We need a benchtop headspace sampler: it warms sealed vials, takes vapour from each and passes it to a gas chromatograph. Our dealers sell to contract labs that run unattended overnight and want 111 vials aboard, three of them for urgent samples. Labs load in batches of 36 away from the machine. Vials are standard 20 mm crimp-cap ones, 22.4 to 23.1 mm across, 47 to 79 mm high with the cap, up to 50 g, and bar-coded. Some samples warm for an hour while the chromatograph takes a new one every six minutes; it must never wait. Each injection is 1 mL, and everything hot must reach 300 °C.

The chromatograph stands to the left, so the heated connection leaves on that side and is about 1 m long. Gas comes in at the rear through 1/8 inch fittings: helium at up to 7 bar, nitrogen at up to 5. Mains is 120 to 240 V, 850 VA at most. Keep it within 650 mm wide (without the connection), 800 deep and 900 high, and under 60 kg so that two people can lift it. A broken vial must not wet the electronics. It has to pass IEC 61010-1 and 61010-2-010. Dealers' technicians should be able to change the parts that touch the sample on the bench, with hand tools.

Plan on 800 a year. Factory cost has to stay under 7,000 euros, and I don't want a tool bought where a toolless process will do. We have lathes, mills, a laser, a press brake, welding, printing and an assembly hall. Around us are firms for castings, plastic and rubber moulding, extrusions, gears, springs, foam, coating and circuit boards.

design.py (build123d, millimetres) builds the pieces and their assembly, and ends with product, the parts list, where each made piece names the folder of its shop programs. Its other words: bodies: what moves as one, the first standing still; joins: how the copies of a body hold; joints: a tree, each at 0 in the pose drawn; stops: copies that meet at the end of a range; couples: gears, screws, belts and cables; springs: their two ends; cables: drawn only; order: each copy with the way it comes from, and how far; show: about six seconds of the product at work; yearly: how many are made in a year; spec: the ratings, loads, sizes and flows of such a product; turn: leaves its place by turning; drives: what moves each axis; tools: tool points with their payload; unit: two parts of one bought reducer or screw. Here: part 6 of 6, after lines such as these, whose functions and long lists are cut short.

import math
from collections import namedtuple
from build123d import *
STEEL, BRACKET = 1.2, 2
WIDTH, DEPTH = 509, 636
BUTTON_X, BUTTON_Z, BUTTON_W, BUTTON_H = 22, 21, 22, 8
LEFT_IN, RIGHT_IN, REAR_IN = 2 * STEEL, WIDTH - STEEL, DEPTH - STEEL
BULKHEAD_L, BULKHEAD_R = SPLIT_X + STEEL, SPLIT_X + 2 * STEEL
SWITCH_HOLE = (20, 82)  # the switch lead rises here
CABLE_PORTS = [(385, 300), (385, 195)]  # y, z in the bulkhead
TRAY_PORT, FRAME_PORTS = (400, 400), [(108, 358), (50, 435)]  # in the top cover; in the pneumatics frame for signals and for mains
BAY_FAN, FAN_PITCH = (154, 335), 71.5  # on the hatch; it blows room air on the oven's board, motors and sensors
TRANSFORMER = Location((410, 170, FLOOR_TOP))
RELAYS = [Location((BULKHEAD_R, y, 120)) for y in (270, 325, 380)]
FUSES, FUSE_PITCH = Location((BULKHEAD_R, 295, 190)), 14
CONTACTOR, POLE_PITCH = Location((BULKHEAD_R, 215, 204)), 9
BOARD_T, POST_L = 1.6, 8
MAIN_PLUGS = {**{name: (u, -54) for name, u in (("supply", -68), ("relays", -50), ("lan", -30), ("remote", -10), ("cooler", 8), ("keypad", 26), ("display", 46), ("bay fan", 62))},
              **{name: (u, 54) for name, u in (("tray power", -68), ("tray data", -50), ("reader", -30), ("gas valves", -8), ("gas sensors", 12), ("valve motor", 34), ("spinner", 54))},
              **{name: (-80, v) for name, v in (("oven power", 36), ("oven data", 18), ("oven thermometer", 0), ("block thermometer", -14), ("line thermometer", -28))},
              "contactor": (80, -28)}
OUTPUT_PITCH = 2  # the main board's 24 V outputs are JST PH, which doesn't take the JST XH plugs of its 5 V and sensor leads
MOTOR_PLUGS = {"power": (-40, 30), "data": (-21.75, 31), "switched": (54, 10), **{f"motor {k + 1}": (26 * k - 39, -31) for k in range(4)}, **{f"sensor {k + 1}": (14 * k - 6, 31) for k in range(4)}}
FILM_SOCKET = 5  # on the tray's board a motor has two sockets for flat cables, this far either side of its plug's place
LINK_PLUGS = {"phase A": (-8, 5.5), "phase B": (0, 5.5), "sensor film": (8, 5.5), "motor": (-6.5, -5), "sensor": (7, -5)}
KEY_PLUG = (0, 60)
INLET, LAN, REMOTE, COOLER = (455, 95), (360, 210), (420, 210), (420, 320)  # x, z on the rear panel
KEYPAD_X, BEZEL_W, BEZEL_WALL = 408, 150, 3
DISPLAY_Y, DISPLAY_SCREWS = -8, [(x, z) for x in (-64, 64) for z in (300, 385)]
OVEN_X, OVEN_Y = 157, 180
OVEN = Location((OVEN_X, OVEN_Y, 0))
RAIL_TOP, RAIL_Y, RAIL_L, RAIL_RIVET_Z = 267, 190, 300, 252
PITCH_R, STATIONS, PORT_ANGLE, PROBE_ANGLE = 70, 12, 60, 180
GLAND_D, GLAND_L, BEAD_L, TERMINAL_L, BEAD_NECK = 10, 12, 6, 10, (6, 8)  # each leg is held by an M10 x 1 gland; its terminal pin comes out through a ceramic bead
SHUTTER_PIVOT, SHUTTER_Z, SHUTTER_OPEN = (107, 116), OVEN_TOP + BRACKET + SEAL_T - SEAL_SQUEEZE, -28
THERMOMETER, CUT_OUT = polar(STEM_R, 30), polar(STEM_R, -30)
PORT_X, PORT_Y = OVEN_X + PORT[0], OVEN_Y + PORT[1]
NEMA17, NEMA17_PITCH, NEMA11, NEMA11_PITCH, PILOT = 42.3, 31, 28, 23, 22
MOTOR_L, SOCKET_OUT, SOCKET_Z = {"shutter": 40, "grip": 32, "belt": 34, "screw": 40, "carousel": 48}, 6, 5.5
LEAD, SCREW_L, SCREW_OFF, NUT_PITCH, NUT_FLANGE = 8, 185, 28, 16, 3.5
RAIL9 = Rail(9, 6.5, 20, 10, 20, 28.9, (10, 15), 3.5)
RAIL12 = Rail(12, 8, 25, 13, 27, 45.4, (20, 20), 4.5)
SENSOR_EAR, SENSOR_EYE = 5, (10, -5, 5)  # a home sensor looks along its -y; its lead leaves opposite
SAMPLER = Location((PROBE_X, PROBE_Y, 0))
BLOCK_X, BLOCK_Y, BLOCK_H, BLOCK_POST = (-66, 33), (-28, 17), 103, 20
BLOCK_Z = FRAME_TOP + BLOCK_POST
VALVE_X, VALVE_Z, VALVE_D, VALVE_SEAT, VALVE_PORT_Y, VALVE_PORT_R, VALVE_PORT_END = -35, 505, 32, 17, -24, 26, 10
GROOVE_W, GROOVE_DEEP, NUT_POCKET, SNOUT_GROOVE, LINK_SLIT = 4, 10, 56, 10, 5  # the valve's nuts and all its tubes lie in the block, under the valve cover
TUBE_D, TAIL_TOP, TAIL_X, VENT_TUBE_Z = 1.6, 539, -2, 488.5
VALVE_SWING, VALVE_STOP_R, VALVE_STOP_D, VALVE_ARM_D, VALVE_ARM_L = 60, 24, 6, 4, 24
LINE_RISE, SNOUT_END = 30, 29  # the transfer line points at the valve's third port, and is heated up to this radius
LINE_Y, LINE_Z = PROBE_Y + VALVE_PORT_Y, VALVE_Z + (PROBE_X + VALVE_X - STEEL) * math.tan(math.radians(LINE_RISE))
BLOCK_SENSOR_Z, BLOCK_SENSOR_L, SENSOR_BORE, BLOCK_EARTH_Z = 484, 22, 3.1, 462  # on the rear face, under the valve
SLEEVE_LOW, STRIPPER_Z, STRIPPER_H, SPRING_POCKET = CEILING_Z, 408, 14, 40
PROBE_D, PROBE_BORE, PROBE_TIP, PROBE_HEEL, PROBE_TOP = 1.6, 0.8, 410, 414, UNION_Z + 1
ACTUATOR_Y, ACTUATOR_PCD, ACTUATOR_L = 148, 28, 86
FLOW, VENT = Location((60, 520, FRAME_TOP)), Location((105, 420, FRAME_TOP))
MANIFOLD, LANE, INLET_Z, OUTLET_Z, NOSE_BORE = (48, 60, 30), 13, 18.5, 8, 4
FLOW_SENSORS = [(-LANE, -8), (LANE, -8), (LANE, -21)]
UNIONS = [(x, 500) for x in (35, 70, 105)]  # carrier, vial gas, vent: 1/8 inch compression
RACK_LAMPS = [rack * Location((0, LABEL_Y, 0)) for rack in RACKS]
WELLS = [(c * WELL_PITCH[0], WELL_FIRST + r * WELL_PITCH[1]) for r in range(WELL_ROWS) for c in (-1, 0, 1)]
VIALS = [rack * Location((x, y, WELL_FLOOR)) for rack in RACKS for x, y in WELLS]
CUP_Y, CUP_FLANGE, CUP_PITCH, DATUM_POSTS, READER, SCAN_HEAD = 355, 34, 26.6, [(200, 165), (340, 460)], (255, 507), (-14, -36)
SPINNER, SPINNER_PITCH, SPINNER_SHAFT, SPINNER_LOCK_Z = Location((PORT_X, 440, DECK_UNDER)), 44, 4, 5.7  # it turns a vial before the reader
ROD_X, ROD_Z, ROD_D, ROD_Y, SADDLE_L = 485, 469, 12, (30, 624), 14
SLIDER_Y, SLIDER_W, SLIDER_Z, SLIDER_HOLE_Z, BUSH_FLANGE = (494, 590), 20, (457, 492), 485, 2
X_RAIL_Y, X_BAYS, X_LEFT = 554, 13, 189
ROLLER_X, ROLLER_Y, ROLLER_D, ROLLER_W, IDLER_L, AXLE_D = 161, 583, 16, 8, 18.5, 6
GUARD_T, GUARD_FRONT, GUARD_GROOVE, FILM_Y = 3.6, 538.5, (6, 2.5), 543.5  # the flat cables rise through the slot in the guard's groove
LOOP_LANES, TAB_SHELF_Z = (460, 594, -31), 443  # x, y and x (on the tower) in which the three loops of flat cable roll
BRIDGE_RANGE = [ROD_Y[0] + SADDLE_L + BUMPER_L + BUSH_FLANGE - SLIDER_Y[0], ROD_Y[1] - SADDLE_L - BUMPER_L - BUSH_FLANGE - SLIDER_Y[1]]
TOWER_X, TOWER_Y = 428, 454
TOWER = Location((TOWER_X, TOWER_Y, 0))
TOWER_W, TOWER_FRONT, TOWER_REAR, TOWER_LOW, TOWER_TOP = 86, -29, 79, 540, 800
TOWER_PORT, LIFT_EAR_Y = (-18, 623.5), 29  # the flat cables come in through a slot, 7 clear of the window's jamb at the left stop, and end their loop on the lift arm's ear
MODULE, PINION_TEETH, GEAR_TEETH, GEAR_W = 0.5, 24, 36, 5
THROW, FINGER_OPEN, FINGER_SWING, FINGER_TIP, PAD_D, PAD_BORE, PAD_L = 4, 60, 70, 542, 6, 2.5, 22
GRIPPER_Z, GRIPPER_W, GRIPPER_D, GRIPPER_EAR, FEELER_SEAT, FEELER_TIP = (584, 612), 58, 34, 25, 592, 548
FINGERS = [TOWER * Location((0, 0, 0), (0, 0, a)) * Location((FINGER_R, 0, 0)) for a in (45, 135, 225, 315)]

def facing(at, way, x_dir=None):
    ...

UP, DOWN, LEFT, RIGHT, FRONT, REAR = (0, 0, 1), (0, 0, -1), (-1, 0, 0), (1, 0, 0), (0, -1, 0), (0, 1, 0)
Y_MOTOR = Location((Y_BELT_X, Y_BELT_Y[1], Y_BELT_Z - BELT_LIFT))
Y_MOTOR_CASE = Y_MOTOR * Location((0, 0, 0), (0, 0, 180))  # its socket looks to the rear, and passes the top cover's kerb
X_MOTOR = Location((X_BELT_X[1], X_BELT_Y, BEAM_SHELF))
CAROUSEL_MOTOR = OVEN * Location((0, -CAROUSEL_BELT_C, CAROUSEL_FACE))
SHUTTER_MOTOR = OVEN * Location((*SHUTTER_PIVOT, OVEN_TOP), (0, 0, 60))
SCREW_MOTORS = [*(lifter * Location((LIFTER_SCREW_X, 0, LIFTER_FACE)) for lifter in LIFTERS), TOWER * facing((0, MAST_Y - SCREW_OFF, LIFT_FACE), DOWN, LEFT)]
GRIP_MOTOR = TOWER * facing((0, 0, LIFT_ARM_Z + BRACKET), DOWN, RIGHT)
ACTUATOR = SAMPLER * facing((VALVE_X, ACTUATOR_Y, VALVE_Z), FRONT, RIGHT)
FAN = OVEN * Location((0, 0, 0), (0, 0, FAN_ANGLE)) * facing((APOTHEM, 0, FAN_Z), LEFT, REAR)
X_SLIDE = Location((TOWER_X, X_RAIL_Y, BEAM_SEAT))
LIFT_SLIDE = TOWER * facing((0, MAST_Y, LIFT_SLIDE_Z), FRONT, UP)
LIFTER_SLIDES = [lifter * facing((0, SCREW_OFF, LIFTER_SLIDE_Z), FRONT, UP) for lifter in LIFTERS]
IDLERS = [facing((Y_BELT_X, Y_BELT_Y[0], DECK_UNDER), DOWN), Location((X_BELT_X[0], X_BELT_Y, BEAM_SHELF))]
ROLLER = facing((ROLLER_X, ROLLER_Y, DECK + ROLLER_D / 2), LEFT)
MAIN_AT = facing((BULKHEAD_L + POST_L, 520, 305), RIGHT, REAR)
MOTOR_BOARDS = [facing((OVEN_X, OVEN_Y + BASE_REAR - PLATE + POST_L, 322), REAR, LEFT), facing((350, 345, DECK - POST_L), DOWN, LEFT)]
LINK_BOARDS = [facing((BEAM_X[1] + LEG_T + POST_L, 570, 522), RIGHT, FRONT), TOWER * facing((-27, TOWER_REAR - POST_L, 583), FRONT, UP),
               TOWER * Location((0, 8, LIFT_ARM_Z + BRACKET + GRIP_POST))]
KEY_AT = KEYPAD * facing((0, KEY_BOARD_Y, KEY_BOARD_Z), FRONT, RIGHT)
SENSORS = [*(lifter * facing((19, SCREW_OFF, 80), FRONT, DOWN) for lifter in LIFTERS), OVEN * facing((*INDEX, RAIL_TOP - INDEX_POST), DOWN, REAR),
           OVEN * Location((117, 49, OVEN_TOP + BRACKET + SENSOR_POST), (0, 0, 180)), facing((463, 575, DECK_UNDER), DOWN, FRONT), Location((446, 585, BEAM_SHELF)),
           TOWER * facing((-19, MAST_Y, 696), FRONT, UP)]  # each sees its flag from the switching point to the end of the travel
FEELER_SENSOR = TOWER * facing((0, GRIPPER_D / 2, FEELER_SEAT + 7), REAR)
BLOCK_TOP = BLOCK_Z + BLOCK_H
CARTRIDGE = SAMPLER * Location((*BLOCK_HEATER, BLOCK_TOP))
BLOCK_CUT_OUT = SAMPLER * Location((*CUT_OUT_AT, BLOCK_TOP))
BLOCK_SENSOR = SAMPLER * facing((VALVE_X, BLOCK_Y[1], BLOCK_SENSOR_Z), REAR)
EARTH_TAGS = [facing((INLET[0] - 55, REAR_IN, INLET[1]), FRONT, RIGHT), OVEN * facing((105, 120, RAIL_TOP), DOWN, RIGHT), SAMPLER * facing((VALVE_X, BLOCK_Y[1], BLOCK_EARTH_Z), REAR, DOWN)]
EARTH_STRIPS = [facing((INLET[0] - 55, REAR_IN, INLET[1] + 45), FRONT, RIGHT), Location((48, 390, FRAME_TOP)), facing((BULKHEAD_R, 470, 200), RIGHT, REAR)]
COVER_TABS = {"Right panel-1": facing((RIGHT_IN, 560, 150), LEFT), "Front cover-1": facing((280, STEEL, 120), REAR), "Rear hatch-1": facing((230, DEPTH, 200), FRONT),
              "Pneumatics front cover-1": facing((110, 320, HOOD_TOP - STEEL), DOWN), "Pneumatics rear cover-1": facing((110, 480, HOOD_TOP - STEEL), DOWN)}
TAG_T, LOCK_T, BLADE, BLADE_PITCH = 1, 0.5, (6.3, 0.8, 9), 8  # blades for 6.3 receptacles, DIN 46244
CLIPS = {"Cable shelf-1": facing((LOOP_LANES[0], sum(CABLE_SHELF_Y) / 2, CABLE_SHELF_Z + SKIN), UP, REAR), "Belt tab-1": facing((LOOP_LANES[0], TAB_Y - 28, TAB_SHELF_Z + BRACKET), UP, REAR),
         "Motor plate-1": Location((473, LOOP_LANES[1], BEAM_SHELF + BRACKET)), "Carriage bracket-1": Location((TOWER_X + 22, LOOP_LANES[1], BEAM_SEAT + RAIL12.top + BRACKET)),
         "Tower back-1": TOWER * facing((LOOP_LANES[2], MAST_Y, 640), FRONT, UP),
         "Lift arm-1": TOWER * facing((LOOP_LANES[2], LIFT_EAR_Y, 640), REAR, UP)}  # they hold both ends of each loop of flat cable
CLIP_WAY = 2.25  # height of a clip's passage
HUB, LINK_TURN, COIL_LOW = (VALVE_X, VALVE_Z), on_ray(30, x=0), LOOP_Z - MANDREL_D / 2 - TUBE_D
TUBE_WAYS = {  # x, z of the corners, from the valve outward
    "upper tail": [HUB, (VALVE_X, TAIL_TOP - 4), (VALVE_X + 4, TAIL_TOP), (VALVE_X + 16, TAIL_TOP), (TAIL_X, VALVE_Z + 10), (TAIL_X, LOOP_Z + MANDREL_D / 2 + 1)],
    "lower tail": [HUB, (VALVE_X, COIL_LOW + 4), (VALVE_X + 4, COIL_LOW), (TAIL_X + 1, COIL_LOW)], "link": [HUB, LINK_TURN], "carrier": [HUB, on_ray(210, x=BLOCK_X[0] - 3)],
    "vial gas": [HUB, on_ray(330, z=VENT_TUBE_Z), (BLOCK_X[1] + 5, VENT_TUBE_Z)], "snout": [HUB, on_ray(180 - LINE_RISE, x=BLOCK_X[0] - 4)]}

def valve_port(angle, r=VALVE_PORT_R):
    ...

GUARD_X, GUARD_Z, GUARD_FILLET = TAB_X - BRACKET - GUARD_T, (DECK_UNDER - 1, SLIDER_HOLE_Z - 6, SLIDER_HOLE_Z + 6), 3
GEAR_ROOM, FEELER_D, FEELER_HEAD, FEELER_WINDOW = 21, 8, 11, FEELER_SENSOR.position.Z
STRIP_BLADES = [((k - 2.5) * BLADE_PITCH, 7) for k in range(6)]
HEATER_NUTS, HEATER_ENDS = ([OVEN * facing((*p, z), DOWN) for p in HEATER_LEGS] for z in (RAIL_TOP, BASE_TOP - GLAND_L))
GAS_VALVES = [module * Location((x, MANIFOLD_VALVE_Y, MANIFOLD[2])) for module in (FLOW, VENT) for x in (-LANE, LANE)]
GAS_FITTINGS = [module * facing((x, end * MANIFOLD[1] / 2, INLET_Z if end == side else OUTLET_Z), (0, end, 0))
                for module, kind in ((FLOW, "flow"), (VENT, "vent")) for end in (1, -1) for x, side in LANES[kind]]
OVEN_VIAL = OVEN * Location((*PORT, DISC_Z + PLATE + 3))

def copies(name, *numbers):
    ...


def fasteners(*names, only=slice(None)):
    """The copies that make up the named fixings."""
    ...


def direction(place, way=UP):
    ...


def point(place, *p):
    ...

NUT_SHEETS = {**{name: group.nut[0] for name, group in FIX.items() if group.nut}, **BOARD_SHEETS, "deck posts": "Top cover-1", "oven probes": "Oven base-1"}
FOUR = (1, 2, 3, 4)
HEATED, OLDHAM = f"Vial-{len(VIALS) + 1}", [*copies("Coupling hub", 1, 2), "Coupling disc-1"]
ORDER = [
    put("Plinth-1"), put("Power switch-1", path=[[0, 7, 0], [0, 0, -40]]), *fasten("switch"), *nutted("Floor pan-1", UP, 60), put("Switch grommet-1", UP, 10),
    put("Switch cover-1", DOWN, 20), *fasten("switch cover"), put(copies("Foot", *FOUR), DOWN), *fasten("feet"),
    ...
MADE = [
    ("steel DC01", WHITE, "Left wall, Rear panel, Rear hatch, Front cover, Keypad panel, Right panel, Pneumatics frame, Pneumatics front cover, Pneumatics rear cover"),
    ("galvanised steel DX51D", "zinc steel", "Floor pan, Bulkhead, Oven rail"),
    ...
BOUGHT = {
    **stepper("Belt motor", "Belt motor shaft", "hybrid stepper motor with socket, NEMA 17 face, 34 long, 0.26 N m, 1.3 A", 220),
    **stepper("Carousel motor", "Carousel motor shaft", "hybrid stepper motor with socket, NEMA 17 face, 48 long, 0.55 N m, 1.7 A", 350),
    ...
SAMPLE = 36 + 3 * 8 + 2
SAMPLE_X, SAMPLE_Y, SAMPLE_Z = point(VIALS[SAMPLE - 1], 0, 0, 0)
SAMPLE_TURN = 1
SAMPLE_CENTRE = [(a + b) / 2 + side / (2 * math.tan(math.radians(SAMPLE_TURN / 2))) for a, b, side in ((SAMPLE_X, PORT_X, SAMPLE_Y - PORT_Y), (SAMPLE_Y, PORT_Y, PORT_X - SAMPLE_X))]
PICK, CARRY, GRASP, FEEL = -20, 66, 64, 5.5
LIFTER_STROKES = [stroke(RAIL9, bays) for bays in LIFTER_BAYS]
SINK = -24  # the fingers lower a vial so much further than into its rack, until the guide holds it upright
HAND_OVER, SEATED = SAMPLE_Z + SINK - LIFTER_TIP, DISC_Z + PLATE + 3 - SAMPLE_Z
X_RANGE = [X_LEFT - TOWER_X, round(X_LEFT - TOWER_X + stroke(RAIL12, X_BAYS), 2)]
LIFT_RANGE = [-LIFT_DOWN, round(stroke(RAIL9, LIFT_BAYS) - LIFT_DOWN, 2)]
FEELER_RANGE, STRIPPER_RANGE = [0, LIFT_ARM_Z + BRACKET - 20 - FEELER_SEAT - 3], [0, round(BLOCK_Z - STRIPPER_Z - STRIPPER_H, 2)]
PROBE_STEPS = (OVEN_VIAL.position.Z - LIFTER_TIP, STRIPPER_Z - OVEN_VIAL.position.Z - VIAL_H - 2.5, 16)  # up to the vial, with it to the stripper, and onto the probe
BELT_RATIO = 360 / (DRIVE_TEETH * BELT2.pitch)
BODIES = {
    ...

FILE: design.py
    "tray lifter screw": ["Lead screw-1"], "probe lifter screw": ["Lead screw-2"], "stripper": ["Stripper-1"],
    "spinner": ["Spinner shaft-1", "Spinner cup-1", *fasteners("spinner lock")],
    "valve": ["Valve rotor-1", *OLDHAM, "Stop collar-1", "Valve arm-1", "Valve motor shaft-1", *fasteners("coupling", "stop collar")],
    "oven fan": ["Oven fan shaft-1", "Oven impeller-1", *fasteners("impeller")],
    "sample": [f"Vial-{SAMPLE}", f"Vial cap-{SAMPLE}"], "oven vial": [HEATED, "Pierced cap-1"],
}


def joint(name, kind, on, place, axis=None, span=None, moves=None, **words):
    return {"name": name, "type": kind, "on": on, "moves": moves or name, "at": point(place, 0, 0, 0), "axis": list(axis or direction(place)), **({"range": span} if span else {}), **words}


def raised(place, z):
    return place * Location((0, 0, z))


def cable(d, finish, *route):
    """A run along the corners of a route, bent at four diameters; a body's name hands the corners after it to that body, and a number gives them that radius."""
    body, radius, bodies, radii, line = "frame", 4 * d, [], [], []
    for item in route:
        if isinstance(item, str):
            body = item
        elif isinstance(item, (int, float)):
            radius = item
        else:
            bodies.append(body)
            radii.append(radius)
            line.append(Vector(item))
    legs = [b - a for a, b in zip(line, line[1:])]
    stations = [(bodies[0], line[0], legs[0])]
    for k, (a, b) in enumerate(zip(legs, legs[1:]), 1):
        back = min(radii[k] * math.tan(math.radians(a.get_angle(b) / 2)), a.length * (0.95 if k == 1 else 0.49), b.length * (0.95 if k == len(legs) - 1 else 0.49))
        if back > 0.1:
            stations += [(bodies[k], line[k] - a.normalized() * back, a), (bodies[k], line[k] + b.normalized() * back, b)]
    stations.append((bodies[-1], line[-1], legs[-1]))
    return {"d": d, "finish": finish, "through": [[body, [round(v, 2) for v in p], [round(v, 3) + 0.0 for v in way.normalized()]] for body, p, way in stations]}


def twin(d, finishes, *route, pins=None):
    """Two leads side by side: out and back, or a stepper's two phases. pins: where each starts, if not at the middle of the plug."""
    line = [Vector(item) for item in route if not isinstance(item, str)]
    shifts = [Vector(0.4, 0.4, 0.4) * d for _ in line]
    for end, next_to in ((0, 1), (-1, -2)):
        way = (line[end] - line[next_to]).normalized()
        shifts[end] -= way * way.dot(shifts[end])
    runs = [[p + shift * side for p, shift in zip(line, shifts)] for side in (1, -1)]
    runs = [iter([start, *run[1:]]) for start, run in zip(pins or [run[0] for run in runs], runs)]
    return [cable(d, finish, *(item if isinstance(item, str) else next(run) for item in route)) for finish, run in zip(finishes, runs)]


def lane(route, k, side=4, pitch=4):
    """The k-th of the side x side leads that a harness bundles along a route."""
    shift = (Vector(k % side, k // side, (k % side + k // side) % side) - Vector(1, 1, 1) * (side - 1) / 2) * pitch
    return [Vector(p) + shift for p in route]


def layer(route, k):
    """The k-th of the nine flat cables that lie on each other along a route."""
    return [Vector(item) + Vector(1, 1, 1) * (k - 4) * FLAT_PITCH if isinstance(item, tuple) else item for item in route]


def flat_cable(k, phase, plug, route, link):
    """From a socket of the tray's board to one of a link board; a motor has a cable for each phase, a sensor (phase 0) just one."""
    u, v = MOTOR_PLUGS[plug]
    start = leaving(MOTOR_BOARDS[1], (u + phase * FILM_SOCKET, v, BOARD_T), UP, 15)
    return cable(FLAT_D, FLAT, *start, *layer(route, k), *link_plug(link, {-1: "phase A", 1: "phase B", 0: "sensor film"}[phase], 11)[::-1])


def leaving(place, p, way, out):
    """The first two corners of a lead that starts at p on a placed part."""
    return [point(place, *p), point(place, *(Vector(p) + Vector(way) * out))]


def main_plug(name, out=40):
    return leaving(MAIN_AT, (*MAIN_PLUGS[name], BOARD_T), UP, out)


def gas_pin(k):
    """The k-th of the five pins of the gas valves' plug; the first carries 24 V."""
    u, v = MAIN_PLUGS["gas valves"]
    return point(MAIN_AT, u + OUTPUT_PITCH * (k - 2), v, BOARD_T)


def oven_plug(name, out=30):
    return leaving(MOTOR_BOARDS[0], (*MOTOR_PLUGS[name], BOARD_T), UP, out)


def tray_plug(name, out=15):
    return leaving(MOTOR_BOARDS[1], (*MOTOR_PLUGS[name], BOARD_T), UP, out)


def link_plug(n, name, out=16):
    return leaving(LINK_BOARDS[n - 1], (*LINK_PLUGS[name], BOARD_T), UP, out)


def to_motor(place, kind, out=20):
    return leaving(place, (0, -(NEMA11 if kind == "grip" else NEMA17) / 2 - SOCKET_OUT, SOCKET_Z - MOTOR_L[kind]), FRONT, out)[::-1]


def to_sensor(n, out=20):
    return leaving(SENSORS[n - 1], (SENSOR_EYE[0], -SENSOR_EYE[1], 3), REAR, out)[::-1]


def to_top(place, high, out):
    return leaving(place, (0, 0, high), UP, out)[::-1]


def winding(column, z):
    return leaving(TRANSFORMER, (8 * column - 20, 58, z), REAR, 24)


def relay_screw(n, y, z, out=24):
    return leaving(RELAYS[n], (23, y, z), RIGHT, out)


def fuse_end(k, side, out):
    return leaving(FUSES, (20, (k - 1.5) * FUSE_PITCH, 12 * side), RIGHT, out)


def pole(n, side, out):
    return leaving(CONTACTOR, (44, (n - 1) * POLE_PITCH, 24 * side), RIGHT, out)


def in_block(name, angle, floor=False):
    """A tube from the bottom of its port along its groove; the loop's tails go down to the groove's floor, and the others cross over them."""
    y = BLOCK_Y[0] + GROOVE_DEEP - TUBE_D / 2 if floor else VALVE_PORT_Y
    return [point(SAMPLER, *valve_port(angle, VALVE_PORT_END)), *(point(SAMPLER, x, y if k > 1 else VALVE_PORT_Y, z) for k, (x, z) in enumerate(TUBE_WAYS[name][1:]))]


def into_hood(k, *inside):
    """The k-th of the four leads and two tubes that lie on each other in the slit under the valve's standoff, and its corners beyond."""
    z = BLOCK_SENSOR_Z + (0, 2.7, 5.4, 8.1, 10.4, 12.2)[k]
    return [point(SAMPLER, *p) for p in ((VALVE_X, 82, z), (VALVE_X, 46, z), *inside)]


def to_line(k):
    """The k-th of the transfer line's four leads runs between the wall and the thermal hood."""
    y, z = LINE_Y + 4 * k - 6, 478 + 4 * k
    return [(5.2, 245, z), (5.2, y, z), (5.2, y, LINE_Z - 8)]


def to_cartridge(side):
    return to_top(CARTRIDGE * Location((2 * side, 0, 0)), 5, 22)


def to_block_cut_out(side):
    return to_top(BLOCK_CUT_OUT * Location((4 * side, 0, 0)), 15, 12)


def fitting_end(n, out=20):
    return leaving(GAS_FITTINGS[n - 1], (0, 0, 13), UP, out)


def union_end(n):
    return leaving(Location((UNIONS[n - 1][0], DEPTH - 14, UNIONS[n - 1][1])), (0, 0, 0), FRONT, 20)


# Harness routes, with mains and signals apart; the ties that bundle them are left out
LIVE, NEUTRAL, EARTH, LEAD_GREY, FLAT, TUBE = "brown plastic", "blue plastic", "green plastic", "grey plastic", "white plastic", "stainless steel"
DC, PHASES, HOT_LIVE, HOT_NEUTRAL = ("red plastic", "black plastic"), (LEAD_GREY, LEAD_GREY), "brown silicone", "blue silicone"
BRAID_LIVE, BRAID_NEUTRAL, BRAID_EARTH, BRAID_WHITE = (f"{colour} fibreglass braid" for colour in ("brown", "blue", "green", "white"))  # nickel cores for 400 C, at the block and the line
CORE_D, LEAD_D, WIRE_D, PAIR_D = 2.6, 3, 1.3, 1.8
FLAT_D, FLAT_PITCH, FOLD, ROLL = 0.25, 0.27, 2, 25  # flat cables 5 wide with four cores of 1 A at 1 mm pitch, two cores to each end of a winding; radius of a fold, and the largest of a rolling loop
SIGNAL_PORT, MAINS_PORT = ([(365, y, z), (280, y, z)] for y, z in CABLE_PORTS)
TO_SWITCH = [*MAINS_PORT, (280, CABLE_PORTS[1][0], 54), (280, SWITCH_HOLE[1], 54), (*SWITCH_HOLE, 54), (*SWITCH_HOLE, 17), (BUTTON_X, SWITCH_HOLE[1], 17)]
TO_PNEUMATICS = [*SIGNAL_PORT, (280, 430, 392), (FRAME_PORTS[0][0], 430, 392), (*FRAME_PORTS[0], 392), (*FRAME_PORTS[0], 478)]
TO_HEATERS = [*MAINS_PORT, (280, 470, 195), (280, 470, 392), (FRAME_PORTS[1][0], 470, 392), (*FRAME_PORTS[1], 392), (*FRAME_PORTS[1], 470)]
TO_TRAY = [(470, 440, 359), (470, 420, 280), (*TRAY_PORT, 300), (*TRAY_PORT, 433)]  # with a loop of 200, so that the tray can be lifted before it is unplugged
LANE_X, LANE_Y, TOWER_LANE = LOOP_LANES[0], LOOP_LANES[1], TOWER_X + LOOP_LANES[2]
DECK_LOW, DECK_HIGH, SHELF_LOW, SHELF_HIGH, BACK_Y, EAR_Y = (point(clip, 0, 0, CLIP_WAY)[axis] for clip, axis in zip(CLIPS.values(), (2, 2, 2, 2, 1, 1)))
FILM_X, PORT_LANE = GUARD_X + GUARD_T - GUARD_GROOVE[1] / 2, TOWER_X + TOWER_PORT[0]
TO_BRIDGE = [FOLD, (424, 345, 428), (424, 392, 428), (LANE_X, 392, 428), (LANE_X, 372, DECK_LOW), ROLL, (LANE_X, 285, DECK_LOW), (LANE_X, 285, DECK_HIGH), FOLD, "bridge", (LANE_X, FILM_Y, DECK_HIGH),
             (FILM_X, FILM_Y, DECK_HIGH), (FILM_X, FILM_Y, 497), (484, FILM_Y, 497), (484, 525, 497), (531, 525, 497), (531, 525, 510)]
OVER_MOTOR = [(531, 525, 616), (531, LANE_Y, 616), (487, LANE_Y, 616), (487, LANE_Y, SHELF_LOW), (460, LANE_Y, SHELF_LOW)]
TO_TOWER = [*TO_BRIDGE, *OVER_MOTOR, ROLL, (300, LANE_Y, SHELF_LOW), (300, LANE_Y, SHELF_HIGH), FOLD, "carriage", (460, LANE_Y, SHELF_HIGH), (460, X_RAIL_Y, SHELF_HIGH), (PORT_LANE, X_RAIL_Y, SHELF_HIGH),
            (PORT_LANE, 543, TOWER_PORT[1]), (PORT_LANE, BACK_Y, TOWER_PORT[1])]
TO_GRIPPER = [*TO_TOWER, (PORT_LANE, BACK_Y, 630), (TOWER_LANE, BACK_Y, 630), (TOWER_LANE, BACK_Y, 650), ROLL, (TOWER_LANE, BACK_Y, 712), (TOWER_LANE, EAR_Y, 712), FOLD, "lift",
              (TOWER_LANE, EAR_Y, 630), (408, EAR_Y, 630), (408, EAR_Y, 674)]
GANTRY_RUNS = [(plug, route, link) for link, route, plugs in ((1, TO_BRIDGE, ("motor 3", "sensor 3")), (2, [*TO_TOWER, (PORT_LANE, BACK_Y, 614), (398, 510, 614)], ("motor 2", "sensor 2")),
                                                             (3, TO_GRIPPER, ("motor 1", "sensor 1"))) for plug in plugs]
RIBBON_D = 0.8  # a sensor's three-core ribbon
HOOD_WAY = [(18, 410, 470), (18, 275, 470)]


def pneumatics_lead(k, start, *end, finish=LEAD_GREY, route=TO_PNEUMATICS):
    return cable(CORE_D, finish, *start, *lane(route, k), *end)


def to_tag(n, out):
    return to_top(EARTH_TAGS[n - 1] * Location((11, 0, 0)), TAG_T, out)


def from_strip(n, k, out):
    """Each earth lead has a blade of its own."""
    return leaving(EARTH_STRIPS[n - 1], (*STRIP_BLADES[k], BLADE[2]), UP, out)


def cover_earth(cover, *route):
    """Its last corners make a loop, so that the cover can be set aside before the lead is pulled."""
    return cable(CORE_D, EARTH, *route, *to_top(COVER_TABS[cover], BLADE[2], 24))


def switch_core(k, finish, *start):
    route = lane(TO_SWITCH, k, 2, 3)
    return cable(CORE_D, finish, *start, *route, (route[-1].X, 44, route[-1].Z))


# Mains, 120 to 240 V, 850 VA: inlet (filter, two fuses) - two-pole switch - transformer. The inlet's earth has a stud of its own on the rear panel. From the strip beside it run the earths of the
#   supply, the right panel, the bulkhead's strip (oven's base, front cover, hatch) and the pneumatics frame's strip (valve block, transfer line, both covers). Every earth screw has a toothed washer.
# 230 V, 3.65 A (840 VA) from the transformer, through one fuse each: the 24 V supply (0.75 A), and through one pole of the contactor and one solid state relay each the oven heater (1.75 A),
#   the block heater (0.65 A) and the transfer line (0.5 A), each behind its own cut-out. The controller never has all three on together.
# 24 V, 6.3 A from the supply: the main board, and from there the oven's motor board and the tray board (3 A each at most). These three make their own 5 V (1 A); the keypad takes the main board's.
# Main board: the contactor's coil, relays, four gas valves, both cooling fans and the spinner on low-side drivers; valve motor on an H-bridge (limited to 0.36 A), its encoder on two inputs; three Pt100
#   (each read against a reference divider), two pressure sensors and the flow sensor on analogue inputs; keypad, display, reader, LAN and remote on serial and logic lines.
#   The keypad's stop key raises the disable line of every stepper driver. The contactor drops when a zone runs 10 C over its set point, when a Pt100 fails and when the controller is reset.
# Oven motor board, four stepper drivers of 2 A: shutter, carousel, tray lifter and probe lifter, their four home sensors, and the oven fan on its switched output.
# Tray board, the same with nine sockets for flat cables: carriage, lift and gripper through one flat cable a phase, their sensors through one each, to the link boards on the right leg, the tower's
#   back and the lift arm, and from there by plugged leads; the bridge's motor and sensor directly; the rack lamps on its switched output. The gripper's driver reports its stall on the fingers' stop.
CABLES = [
    cable(CORE_D, EARTH, (INLET[0], DEPTH - 45, 103), (INLET[0], 570, 103), (411, 570, 103), (411, 610, INLET[1]), (411, REAR_IN - 1, INLET[1])),
    *(switch_core(k, finish, (INLET[0] + x, DEPTH - 45, 90), (INLET[0] + x, 385, 90), (INLET[0] + x, 385, 195)) for k, finish, x in ((0, LIVE, -7), (1, NEUTRAL, 7))),
    *(switch_core(k, finish, *winding(k - 2, 40), (410, 385, 170)) for k, finish in ((2, LIVE), (3, NEUTRAL))),
    *(cable(CORE_D, LIVE, *winding(2 + k, 74), *fuse_end(k, 1, 76 + 8 * k)[::-1]) for k in range(4)),
    cable(CORE_D, LIVE, *fuse_end(3, -1, 40), (370, 437, 166), (370, 437, 94), (BULKHEAD_R + 14, 437, 94)),
    cable(CORE_D, NEUTRAL, *winding(2, 58), (406, 420, 78), (365, 437, 78), (BULKHEAD_R + 14, 437, 78)),
    cable(CORE_D, EARTH, (BULKHEAD_R + 14, 437, 110), (375, 437, 110), *from_strip(1, 0, 30)[::-1]),
    cable(CORE_D, EARTH, *from_strip(1, 1, 24), (385, 560, 200), *from_strip(3, 5, 30)[::-1]),
    cable(CORE_D, EARTH, *from_strip(3, 0, 30), (385, 440, 203), (385, 383, 197), *lane(MAINS_PORT, 9), (273, 345, 236), *to_tag(2, 30)),
    cover_earth("Right panel-1", *from_strip(1, 5, 30), (440, 480, 147), (440, 480, 70), (475, 540, 70)),
    cover_earth("Front cover-1", *from_strip(3, 1, 36), (391, 440, 207), (391, 379, 193), *lane(MAINS_PORT, 4), (270, 350, 70), (270, 130, 70), (200, 90, 70), (200, 34, 90)),
    cover_earth("Rear hatch-1", *from_strip(3, 2, 42), (397, 440, 211), (397, 391, 193), *lane(MAINS_PORT, 7), (270, 480, 195), (230, 520, 90), (150, 580, 90), (170, 600, 200)),
    cover_earth("Pneumatics front cover-1", *from_strip(2, 5, 30), (85, 370, 470), (125, 300, 470), (125, 268, 520), (125, 268, 570)),
    cover_earth("Pneumatics rear cover-1", *from_strip(2, 4, 40), (80, 440, 490), (125, 500, 470), (125, 590, 480), (125, 590, 570)),
    *(cable(CORE_D, finish, (BULKHEAD_R + 14, 437, z), (360 + dx, 437, z), *(Vector(p) + Vector(0, dx, 0) for p in main_plug("supply", 41 + dx)[::-1]))
      for finish, z, dx in (("red plastic", 156, -2), ("black plastic", 146, 2))),
    *(cable(CORE_D, LIVE, *fuse_end(n, -1, 58 + 4 * n), *pole(n, 1, 34 + 4 * n)[::-1]) for n in range(3)),
    *(cable(CORE_D, LIVE, *pole(n, -1, 20 + 4 * n), (374 + 4 * n, 246, 170), *relay_screw(n, -12, 12, 21 + 4 * n)[::-1]) for n in range(3)),
    *twin(WIRE_D, DC, *main_plug("contactor", 70), (389, 400, 246), (389, 233, 246), *leaving(CONTACTOR, (44, 18, 16), RIGHT, 34)[::-1]),
    *(cable(LEAD_D, LEAD_GREY, *main_plug("relays", 62 + 4 * n), (382 + 4 * n, 470, 108), *relay_screw(n, 0, -12, 48)[::-1]) for n in range(3)),
    cable(CORE_D, LIVE, *relay_screw(0, 12, 12, 56), (395, 379, 201), *lane(MAINS_PORT, 3), (270, 385, 236), (270, OVEN_Y + CUT_OUT[1] - 4, 236),
          *leaving(OVEN, (CUT_OUT[0], CUT_OUT[1] - 4, RAIL_TOP - 15), DOWN, 16)[::-1]),
    cable(CORE_D, HOT_LIVE, *leaving(OVEN, (CUT_OUT[0], CUT_OUT[1] + 4, RAIL_TOP - 15), DOWN, 26), *to_top(HEATER_ENDS[0], BEAD_L + TERMINAL_L, 16)),
    cable(CORE_D, HOT_NEUTRAL, *winding(3, 58), (414, 385, 199), *lane(MAINS_PORT, 12), (262, 385, 226), *to_top(HEATER_ENDS[1], BEAD_L + TERMINAL_L, 16)),
    *(pneumatics_lead(k, start, *end, finish=finish, route=TO_HEATERS) for k, finish, start, end in (
        (14, EARTH, [*from_strip(1, 3, 24), (405, 575, 187), (405, 387, 187)], from_strip(2, 3, 46)[::-1]),
        (0, BRAID_LIVE, [*relay_screw(1, 12, 12, 62), (395, 379, 189)], [*lane(HOOD_WAY, 2, 2), *into_hood(3, (-56, 34, 500), (-56, 34, BLOCK_TOP + 27)), *to_block_cut_out(-1)]),
        (2, BRAID_NEUTRAL, [*winding(4, 58), (422, 379, 197)], [*lane(HOOD_WAY, 3, 2), *into_hood(2, (-16, 34, 498), (-16, 34, BLOCK_TOP + 27)), *to_cartridge(1)]),
        (13, BRAID_LIVE, [*relay_screw(2, 12, 12, 68), (401, 391, 189)], [*lane(HOOD_WAY, 0, 2), *to_line(1)]),
        (15, BRAID_NEUTRAL, [*winding(5, 58), (430, 391, 197)], [*lane(HOOD_WAY, 1, 2), *to_line(2)]))),
    cable(CORE_D, BRAID_LIVE, *to_block_cut_out(1)[::-1], *to_cartridge(-1)),
    cable(CORE_D, BRAID_EARTH, *from_strip(2, 1, 20), (20, 370, 450), (20, 275, 450), *into_hood(1, (-54, 40, 474), (-54, 40, 451)), *to_tag(3, 16)),
    cable(CORE_D, BRAID_EARTH, *from_strip(2, 0, 30), (12, 370, 460), (12, 275, 460), *to_line(0)),
    pneumatics_lead(1, main_plug("line thermometer", 70), (90, 268, 490), (25, 268, 490), *to_line(3), finish=BRAID_WHITE),
    pneumatics_lead(3, main_plug("block thermometer", 70), (95, 275, BLOCK_SENSOR_Z), *to_top(BLOCK_SENSOR, 15, 52), finish=BRAID_WHITE),
    *(wire for n, place in enumerate(GAS_VALVES)
      for wire in twin(WIRE_D, DC, *main_plug("gas valves", 66 + 4 * n), *lane(TO_PNEUMATICS, 4 + n), (110, 400, 505), *to_top(place, 33, 30), pins=[gas_pin(0), gas_pin(n + 1)])),
    *(pneumatics_lead(8 + n, main_plug("gas sensors", 84 + 4 * n), (110, 400, 515), *to_top(FLOW * Location((*p, MANIFOLD[2])), 17, 55)) for n, p in enumerate(FLOW_SENSORS)),
    *twin(WIRE_D, DC, *main_plug("valve motor", 98), *lane(TO_PNEUMATICS, 11), (95, 429, VALVE_Z - 8), *leaving(ACTUATOR, (0, -8, -ACTUATOR_L), DOWN, 15)[::-1]),
    cable(CORE_D, LEAD_GREY, *main_plug("valve motor", 104), *lane(TO_PNEUMATICS, 13), (100, 431, VALVE_Z + 4), *leaving(ACTUATOR, (0, 4, -ACTUATOR_L), DOWN, 17)[::-1]),  # encoder
    cable(CORE_D, LEAD_GREY, *main_plug("oven thermometer", 70), *lane(SIGNAL_PORT, 0), (274, 379, 230), (274, 260, 230), *to_top(OVEN * facing((*THERMOMETER, RAIL_TOP), DOWN), 15, 22)),
    *twin(PAIR_D, DC, *main_plug("oven power", 70), *lane(SIGNAL_PORT, 12), (240, 415, 352), *oven_plug("power", 46)[::-1]),
    cable(LEAD_D, LEAD_GREY, *main_plug("oven data", 70), *lane(SIGNAL_PORT, 14), (240, 415, 352), *oven_plug("data", 46)[::-1]),
    *twin(PAIR_D, PHASES, *oven_plug("motor 1", 24), (196, 392, 376), (300, 345, 375.5), (300, 275, 375.5), *to_motor(SHUTTER_MOTOR, "shutter", 14.5)),
    *twin(PAIR_D, PHASES, *oven_plug("motor 2"), (170, 399, 172), (258, 330, 172), (258, 90, 172), (200, 34, 172), *to_motor(CAROUSEL_MOTOR, "carousel", 18)),
    *twin(PAIR_D, PHASES, *oven_plug("motor 3"), (144, 399, 47.5), (116, 330, 47.5), (116, 228, 47.5), *to_motor(SCREW_MOTORS[0], "screw")),
    *twin(PAIR_D, PHASES, *oven_plug("motor 4"), (118, 399, 47.5), (108, 330, 47.5), (108, 205, 47.5), (134, 175, 47.5), *to_motor(SCREW_MOTORS[1], "screw")),
    cable(LEAD_D, LEAD_GREY, *oven_plug("sensor 1", 36), (163, 405, 380), (300, 355, 385), (294, 340, 408), (288, 330, 435), (288, 196, 435), *to_sensor(4, 28)),
    cable(LEAD_D, LEAD_GREY, *oven_plug("sensor 2", 40), (149, 409, 219), (255, 330, 219), *to_sensor(3, 45)),
    cable(LEAD_D, LEAD_GREY, *oven_plug("sensor 3", 40), (135, 409, 75), (266, 300, 75), *to_sensor(1, 47)),
    cable(LEAD_D, LEAD_GREY, *oven_plug("sensor 4", 40), (121, 409, 75), *to_sensor(2, 100)),
    *twin(WIRE_D, DC, *oven_plug("switched"), (65, 399, 350), *leaving(FAN, (0, 0, -56), DOWN, 25)[::-1]),
    *twin(WIRE_D, DC, *main_plug("cooler"), (420, 560, 284), (420, REAR_IN - 25, 281)),
    *twin(WIRE_D, DC, *main_plug("bay fan", 76), *lane(SIGNAL_PORT, 15), (250, 450, 296), (BAY_FAN[0], 570, 296), (BAY_FAN[0], DEPTH - 25, 296)),

    *twin(WIRE_D, DC, *main_plug("spinner", 50), *lane(TO_TRAY, 2, 2, 6), (250, 440, 436), *leaving(SPINNER, (17, 0, -15), RIGHT, 15)[::-1]),
    *(cable(LEAD_D, LEAD_GREY, *main_plug(name), (x, 570, z), (x, REAR_IN - 26, z)) for name, (x, z) in (("lan", LAN), ("remote", REMOTE))),
    cable(LEAD_D, LEAD_GREY, *main_plug("keypad", 89), (KEYPAD_X, 400, 250), *leaving(KEY_AT, (*KEY_PLUG, 0), DOWN, 80)[::-1]),
    cable(LEAD_D, LEAD_GREY, *main_plug("display", 97), (KEYPAD_X + 8, 400, 258), (KEYPAD_X + 8, 66, 305), (KEYPAD_X + 8, DISPLAY_Y, 305)),
    *twin(PAIR_D, DC, *main_plug("tray power", 50), *lane(TO_TRAY, 0, 2, 6), *tray_plug("power")[::-1]),
    cable(LEAD_D, LEAD_GREY, *main_plug("tray data", 55), *lane(TO_TRAY, 1, 2, 6), *tray_plug("data")[::-1]),
    cable(LEAD_D, LEAD_GREY, *main_plug("reader", 60), *lane(TO_TRAY, 3, 2, 6), (READER[0], 470, 432), (READER[0], READER[1] + 68, 432), (READER[0], READER[1] + 68, 470), (READER[0], READER[1] + 54 + STEEL, 470)),
    *twin(PAIR_D, PHASES, *tray_plug("motor 4"), (330, 345, 431), (432, 430, 431), (432, 627, 431), (456, 627, 431), (456, 629, 394.5), *to_motor(Y_MOTOR_CASE, "belt", 11)),
    cable(LEAD_D, LEAD_GREY, *tray_plug("sensor 4"), (400, 555, 431), *to_sensor(5, 30)),
    *(wire for lamp in RACK_LAMPS for wire in twin(WIRE_D, DC, *tray_plug("switched"), (310, 290, 428), (310, 120, 428), *leaving(lamp, (0, 0, -10), DOWN, 15)[::-1])),
    *(flat_cable(k, *run) for k, run in enumerate((phase, *run) for run in GANTRY_RUNS for phase in ((-1, 1) if "motor" in run[0] else (0,)))),
    *twin(WIRE_D, PHASES, "bridge", *link_plug(1, "motor"), (524, 532, 545), *to_motor(X_MOTOR, "belt", 20)),
    cable(RIBBON_D, LEAD_GREY, "bridge", *link_plug(1, "sensor", 20), *layer([(531, 525, 535), *OVER_MOTOR[:-1], (466, LANE_Y, SHELF_LOW)], 1), *to_sensor(6, 3.2)),
    *twin(WIRE_D, PHASES, "carriage", *link_plug(2, "motor"), (391, 504, 610), (391, 520, 650), (391, 520, 760), (396, 468, 760), (412, 467, 786.5), *to_motor(SCREW_MOTORS[2], "screw", 8)),
    cable(RIBBON_D, LEAD_GREY, "carriage", *link_plug(2, "sensor"), (401.4, 504, 610), (401.4, 521, 660), *to_sensor(7, 2.6)),
    *twin(WIRE_D, PHASES, "lift", *link_plug(3, "motor"), (TOWER_X, 487, 678), *to_motor(GRIP_MOTOR, "grip", 13)),
    cable(RIBBON_D, LEAD_GREY, "lift", *link_plug(3, "sensor"), (452, 484, 678), (452, 486, FEELER_WINDOW), *to_top(FEELER_SENSOR, 12, 7)),
    # Gas: carrier to port 2, vial gas through both manifolds to port 6, the vent, the loop on ports 1 and 4, the probe's link to port 5, and the capillary from port 3; the sample's whole way is deactivated
    *(cable(TUBE_D, TUBE, *union_end(n), *fitting_end(k, 16)[::-1]) for n, k in ((1, 1), (2, 2), (3, 6))),
    cable(TUBE_D, TUBE, *fitting_end(4, 7), *fitting_end(5, 7)[::-1]),
    cable(TUBE_D, TUBE, *fitting_end(3), (20, 457, 429), (20, 284, 429), (20, 284, 494), *into_hood(4, (BLOCK_X[0] - 3, 30, 486)), *in_block("carrier", 210)[::-1]),
    cable(TUBE_D, TUBE, *fitting_end(7, 93), (92, 284, 496), *into_hood(5, (-10, 46, 496), (BLOCK_X[1] + 5, 30, VENT_TUBE_Z)), *in_block("vial gas", 330)[::-1]),
    cable(TUBE_D, TUBE, *in_block("lower tail", 270, floor=True)), cable(TUBE_D, TUBE, *in_block("upper tail", 90, floor=True)),
    cable(TUBE_D, TUBE, *in_block("link", 30), point(SAMPLER, 0, 0, LINK_TURN[1]), point(SAMPLER, 0, 0, PROBE_TOP + 1)),
    cable(0.67, TUBE, *(point(SAMPLER, *valve_port(180 - LINE_RISE, r)) for r in (VALVE_PORT_END, SNOUT_END))),
]

product = {
    "name": "Headspace sampler with 111-vial tray",
    "yearly": 800,
    "pieces": {**{name: {"folder": name.lower().replace(" ", "_"), "material": material, "finish": finish} for material, finish, names in MADE for name in names.split(", ")}, **BOUGHT},
    "bodies": BODIES,
    "joins": [
        *([nut, sheet, "press"] for name, sheet in NUT_SHEETS.items() for nut in fasteners(name + " nuts")),  # these and the pilot pins clinch: the sheet flows into an undercut
        ["Display window-1", "Bezel-1", "glue"], ["Tower window-1", "Tower cover-1", "glue"], ["Shutter seal-1", "Shutter-1", "glue"], ["Spill kerb-1", "Top cover-1", "glue"], ["Port rim-1", "Deck-1", "glue"],
        ["Oven liner-1", "Oven liner-2", "weld"], ["Port sleeve-1", "Oven ceiling-1", "weld"],
        *(join for liner in copies("Oven liner", 1, 2) for join in ([liner, "Oven floor-1", "weld"], ["Oven ceiling-1", liner, "rests"])),
        *([f"Earth tab-{n}", cover, "weld"] for n, cover in enumerate(COVER_TABS, 1)),
        ["Probe tip-1", "Probe-1", "weld"], ["Dowel-1", "Carousel shaft-1", "press"], ["Dowel-2", "Gripper body-1", "press"], ["Valve arm-1", "Stop collar-1", "press"],
        *(join for n in (1, 2) for join in ([f"Heater terminal-{n}", f"Heater bead-{n}", "crimp"], [f"Heater bead-{n}", "Oven heater-1", "crimp"])),  # the heater's maker swages the sheath on both
        ["Probe-1", "Probe fitting-1", "crimp"],  # the fitting's nut swages a ferrule on the tube
        ["Thermal hood-1", "Pneumatics frame-1", "rests"], ["Thermal base-1", "Pneumatics frame-1", "rests"], *([f"Cable clip-{n}", seat, "glue"] for n, seat in enumerate(CLIPS, 1)),
        *([f"Bearing {ring_name} ring-{n}", seat, "press"] for n in (1, 2) for ring_name, seat in (("inner", "Carousel shaft-1"), ("outer", "Bearing housing-1"))),
        *([pad, skin, "glue"] for skin, pads in (("Oven skin-1", copies("Wall pad", 1, 2, 5)), ("Oven fan skin-1", [*copies("Wall pad", 3, 4), "Fan pad-1"]))
          for pad in pads),  # with silicate cement, like the shutter's seal
        *([f"Vial holder-{n}", "Carousel disc-1", "press"] for n in range(1, STATIONS + 1)),
        *([f"{name}-{n}", seat, "press"] for name, seat, count in (("Bush", "Slider-1", 2), ("Bumper", "Guide rod-1", 2), ("Insert", "Tower cover-1", 2), ("Rack pin", "Deck-1", 6),
                                                                  ("Cover pin", "Keypad panel-1", 2), ("Valve stop", "Actuator bracket-1", 2), ("Rod bush", "Oven base-1", 2))
           for n in range(1, count + 1)),  # the knurled inserts are pressed in hot
        ["Finger pinion-1", "Grip motor shaft-1", "glue"],  # retaining compound, here and on the cranks, which a jig times while it cures
        *([f"{a}-{n}", f"{b}-{n}", how] for n in FOUR for a, b, how in (("Finger gear", "Finger crank", "glue"), ("Finger pin", "Finger crank", "glue"), ("Finger pad", "Finger pin", "press"))),
        *(join for n in (1, 2, 3) for join in ([f"Rack-{n}", "Deck-1", "rests"], [f"Rack label-{n}", f"Rack-{n}", "glue"])),
        *([f"Vial-{n}", f"Rack-{(n - 1) // len(WELLS) + 1}", "rests"] for n in range(1, len(VIALS) + 1) if n != SAMPLE),
        *([f"Vial cap-{n}", f"Vial-{n}", "crimp"] for n in range(1, len(VIALS) + 1)), ["Pierced cap-1", HEATED, "crimp"],
    ],
    "joints": [
        joint("bridge", "slide", "frame", Location((ROD_X, sum(SLIDER_Y) / 2, ROD_Z)), REAR, BRIDGE_RANGE),
        joint("carriage", "slide", "bridge", raised(X_SLIDE, RAIL12.height), RIGHT, X_RANGE),
        joint("lift", "slide", "carriage", raised(LIFT_SLIDE, RAIL9.height), UP, LIFT_RANGE),
        joint("fingers", "hinge", "lift", raised(FINGERS[0], GRIPPER_Z[1]), UP, [0, FINGER_SWING], "finger 1"),
        joint("grip rotor", "hinge", "lift", GRIP_MOTOR, UP), *(joint(f"finger {n}", "hinge", "lift", raised(FINGERS[n - 1], GRIPPER_Z[1])) for n in (2, 3, 4)),
        joint("feeler", "slide", "lift", raised(TOWER, FEELER_SEAT), UP, FEELER_RANGE, holds_by="load"),
        joint("lift screw", "hinge", "carriage", SCREW_MOTORS[2], UP), joint("roller", "hinge", "bridge", ROLLER, RIGHT),
        joint("bridge rotor", "hinge", "frame", Y_MOTOR), joint("bridge idler", "hinge", "frame", IDLERS[0], UP),
        joint("carriage rotor", "hinge", "bridge", X_MOTOR), joint("carriage idler", "hinge", "bridge", IDLERS[1]),
        joint("shutter", "hinge", "frame", SHUTTER_MOTOR, UP, [SHUTTER_OPEN, 0]),
        joint("tray lifter", "slide", "frame", LIFTER_SLIDES[0], UP, [0, LIFTER_STROKES[0]], after={"shutter": SHUTTER_OPEN}),
        joint("probe lifter", "slide", "frame", LIFTER_SLIDES[1], UP, [0, LIFTER_STROKES[1]]),
        joint("tray lifter screw", "hinge", "frame", SCREW_MOTORS[0]), joint("probe lifter screw", "hinge", "frame", SCREW_MOTORS[1]),
        joint("carousel", "hinge", "frame", raised(OVEN, RAIL_TOP)), joint("carousel rotor", "hinge", "frame", CAROUSEL_MOTOR),
        joint("stripper", "slide", "frame", raised(SAMPLER, STRIPPER_Z), UP, STRIPPER_RANGE),
        joint("valve", "hinge", "frame", ACTUATOR, REAR, [0, VALVE_SWING]), joint("oven fan", "hinge", "frame", FAN), joint("spinner", "hinge", "frame", SPINNER),
        joint("sample", "turn-slide", "frame", Location((*SAMPLE_CENTRE, SAMPLE_Z)), UP, {"slide": [SEATED, 200], "turn": [0, SAMPLE_TURN]}, loose=True,
              after={"shutter": SHUTTER_OPEN, "carousel": PROBE_ANGLE - PORT_ANGLE, "sample.slide": CARRY - PICK, "sample.turn": SAMPLE_TURN}),
        joint("oven vial", "slide", "carousel", OVEN_VIAL, UP, [0, 500], loose=True, after={"shutter": SHUTTER_OPEN}),  # the lifters' rods push it up out of its holder
    ],
    "stops": [{"joint": name, "at": at, "between": [a, b]} for name, span, pairs in (
        ("bridge", BRIDGE_RANGE, (("Bush-1", "Bumper-1"), ("Bush-2", "Bumper-2"))),
        ("carriage", X_RANGE, (("Carriage slide-1", "Carriage stop-1"), ("Carriage slide-1", "Carriage stop-2"))),
        ("lift", LIFT_RANGE, (("Lift slide-1", "Rail stop-5"), ("Lift slide-1", "Rail stop-6"))),
        ("tray lifter", [0, LIFTER_STROKES[0]], (("Lifter slide-1", "Rail stop-1"), ("Lifter slide-1", "Rail stop-2"))),
        ("probe lifter", [0, LIFTER_STROKES[1]], (("Lifter slide-2", "Rail stop-3"), ("Lifter slide-2", "Rail stop-4"))),
        ("fingers", [0, FINGER_SWING], (("Finger crank-1", "Dowel-2"), ("Finger crank-1", "Dowel-2"))),
        ("valve", [0, VALVE_SWING], (("Valve arm-1", "Valve stop-1"), ("Valve arm-1", "Valve stop-2"))),
        ("feeler", FEELER_RANGE, (("Feeler-1", "Gripper body-1"), ("Feeler-1", "Grip motor shaft-1"))),
        ("stripper", STRIPPER_RANGE, (("Stripper-1", "Probe sleeve-1"), ("Stripper-1", "Valve block-1")))) for at, (a, b) in zip(span, pairs)],
    "couples": [
        {"follows": "bridge rotor", "drive": "bridge", "ratio": -BELT_RATIO, "between": ["Drive pulley-1", "Belt clamp-1"], "belt": "Bridge belt-1"},
        {"follows": "bridge idler", "drive": "bridge rotor", "between": ["Idler-1", "Drive pulley-1"], "belt": "Bridge belt-1"},
        {"follows": "carriage rotor", "drive": "carriage", "ratio": BELT_RATIO, "between": ["Drive pulley-2", "Belt clamp-2"], "belt": "Carriage belt-1"},
        {"follows": "carriage idler", "drive": "carriage rotor", "between": ["Idler-2", "Drive pulley-2"], "belt": "Carriage belt-1"},
        {"follows": "roller", "drive": "bridge", "ratio": -360 / (math.pi * ROLLER_D), "between": ["Roller-1", "Deck-1"], "friction": True},
        {"follows": "carousel rotor", "drive": "carousel", "between": ["Carousel pinion-1", "Carousel pulley-1"], "belt": "Carousel belt-1"},
        *({"follows": f"{name} screw", "drive": name, "ratio": -360 / LEAD, "between": [f"Lead screw-{n}", f"Lead nut-{n}"], "unit": True} for n, name in enumerate(("tray lifter", "probe lifter", "lift"), 1)),
        {"follows": "grip rotor", "drive": "fingers", "ratio": -GEAR_TEETH / PINION_TEETH, "between": ["Finger pinion-1", "Finger gear-1"]},
        *({"follows": f"finger {n}", "drive": "grip rotor", "ratio": -PINION_TEETH / GEAR_TEETH, "between": [f"Finger gear-{n}", "Finger pinion-1"]} for n in (2, 3, 4)),
    ],
    "springs": [{"copy": "Stripper spring-1", "from": ["stripper", point(SAMPLER, 0, 0, STRIPPER_Z + STRIPPER_H)], "to": ["frame", point(SAMPLER, 0, 0, BLOCK_Z + SPRING_POCKET)]}],
    "drives": [{"joint": name, "by": [case, rotor], "rated": rated, "peak": peak, "speed": speed} for name, case, rotor, rated, peak, speed in (
        ("bridge", "Belt motor-1", "Belt motor shaft-1", 20, 38, 200), ("carriage", "Belt motor-2", "Belt motor shaft-2", 20, 38, 200), ("lift", "Screw motor-3", "Lead screw-3", 45, 90, 100),
        ("fingers", "Grip motor-1", "Grip motor shaft-1", 0.045, 0.085, 180), ("shutter", "Shutter motor-1", "Shutter motor shaft-1", 0.25, 0.42, 60),
        ("tray lifter", "Screw motor-1", "Lead screw-1", 45, 90, 50), ("probe lifter", "Screw motor-2", "Lead screw-2", 80, 90, 25),
        ("carousel", "Carousel motor-1", "Carousel motor shaft-1", 1, 2, 270), ("valve", "Valve motor-1", "Valve motor shaft-1", 2, 2.1, 180),
        ("oven fan", "Oven fan motor-1", "Oven fan shaft-1", 0.012, 0.03, 15000), ("spinner", "Spinner motor-1", "Spinner shaft-1", 0.05, 0.15, 360))],
    "tools": [{"on": "Gripper body-1", "at": point(TOWER, 0, 0, FINGER_TIP), "payload_kg": 0.05}],
    "cables": CABLES,
    "order": ORDER,
    "show": [
        {"move": {"bridge": SAMPLE_Y - TOWER_Y, "carriage": SAMPLE_X - TOWER_X, "carousel": PROBE_ANGLE - PORT_ANGLE, "shutter": SHUTTER_OPEN, "oven fan": 1440, "spinner": 270}, "seconds": 0.8},
        {"move": {"lift": PICK + FEEL}, "seconds": 0.3}, {"move": {"lift": PICK, "feeler": FEEL}, "seconds": 0.15}, {"move": {"fingers": GRASP}, "seconds": 0.3},
        {"move": {"lift": CARRY, "sample.slide": CARRY - PICK}, "seconds": 0.6},
        {"move": {"bridge": PORT_Y - TOWER_Y, "carriage": PORT_X - TOWER_X, "sample.turn": SAMPLE_TURN, "tray lifter": HAND_OVER}, "seconds": 1},
        {"move": {"lift": PICK + SINK, "sample.slide": SINK}, "seconds": 0.6}, {"move": {"fingers": 0}, "seconds": 0.25},
        {"move": {"tray lifter": HAND_OVER - 6, "sample.slide": SINK - 6, "feeler": 0}, "seconds": 0.15},
        {"move": {"tray lifter": HAND_OVER - SINK + SEATED, "sample.slide": SEATED, "lift": 0}, "seconds": 0.9},
        {"move": {"tray lifter": 0, "shutter": 0, "bridge": -380, "carriage": -60, "probe lifter": PROBE_STEPS[0]}, "seconds": 0.7},
        {"move": {"probe lifter": sum(PROBE_STEPS[:2]), "oven vial": PROBE_STEPS[1], "bridge": -200}, "seconds": 0.4},
        {"move": {"probe lifter": sum(PROBE_STEPS), "oven vial": sum(PROBE_STEPS[1:]), "stripper": PROBE_STEPS[2], "bridge": -60}, "seconds": 0.3},
        {"move": {"valve": VALVE_SWING, "bridge": 0, "carriage": 0}, "seconds": 0.4},
    ],
    "spec": {"size": [None, None, TOWER_TOP], "grams": 45800, "volts": 230, "watts": 850, "hot": {"Oven heater-1": 400, "Block heater-1": 300},
             "flows": [{"of": gas, "bar": bar, "in": point(GAS_FITTINGS[a - 1], 0, 0, 11), "out": point(GAS_FITTINGS[b - 1], 0, 0, 11), "bore": 0.5}
                       for gas, bar, a, b in (("helium", 7, 1, 3), ("nitrogen", 5, 2, 4), ("nitrogen", 5, 5, 7), ("nitrogen", 5, 7, 6))]},
}
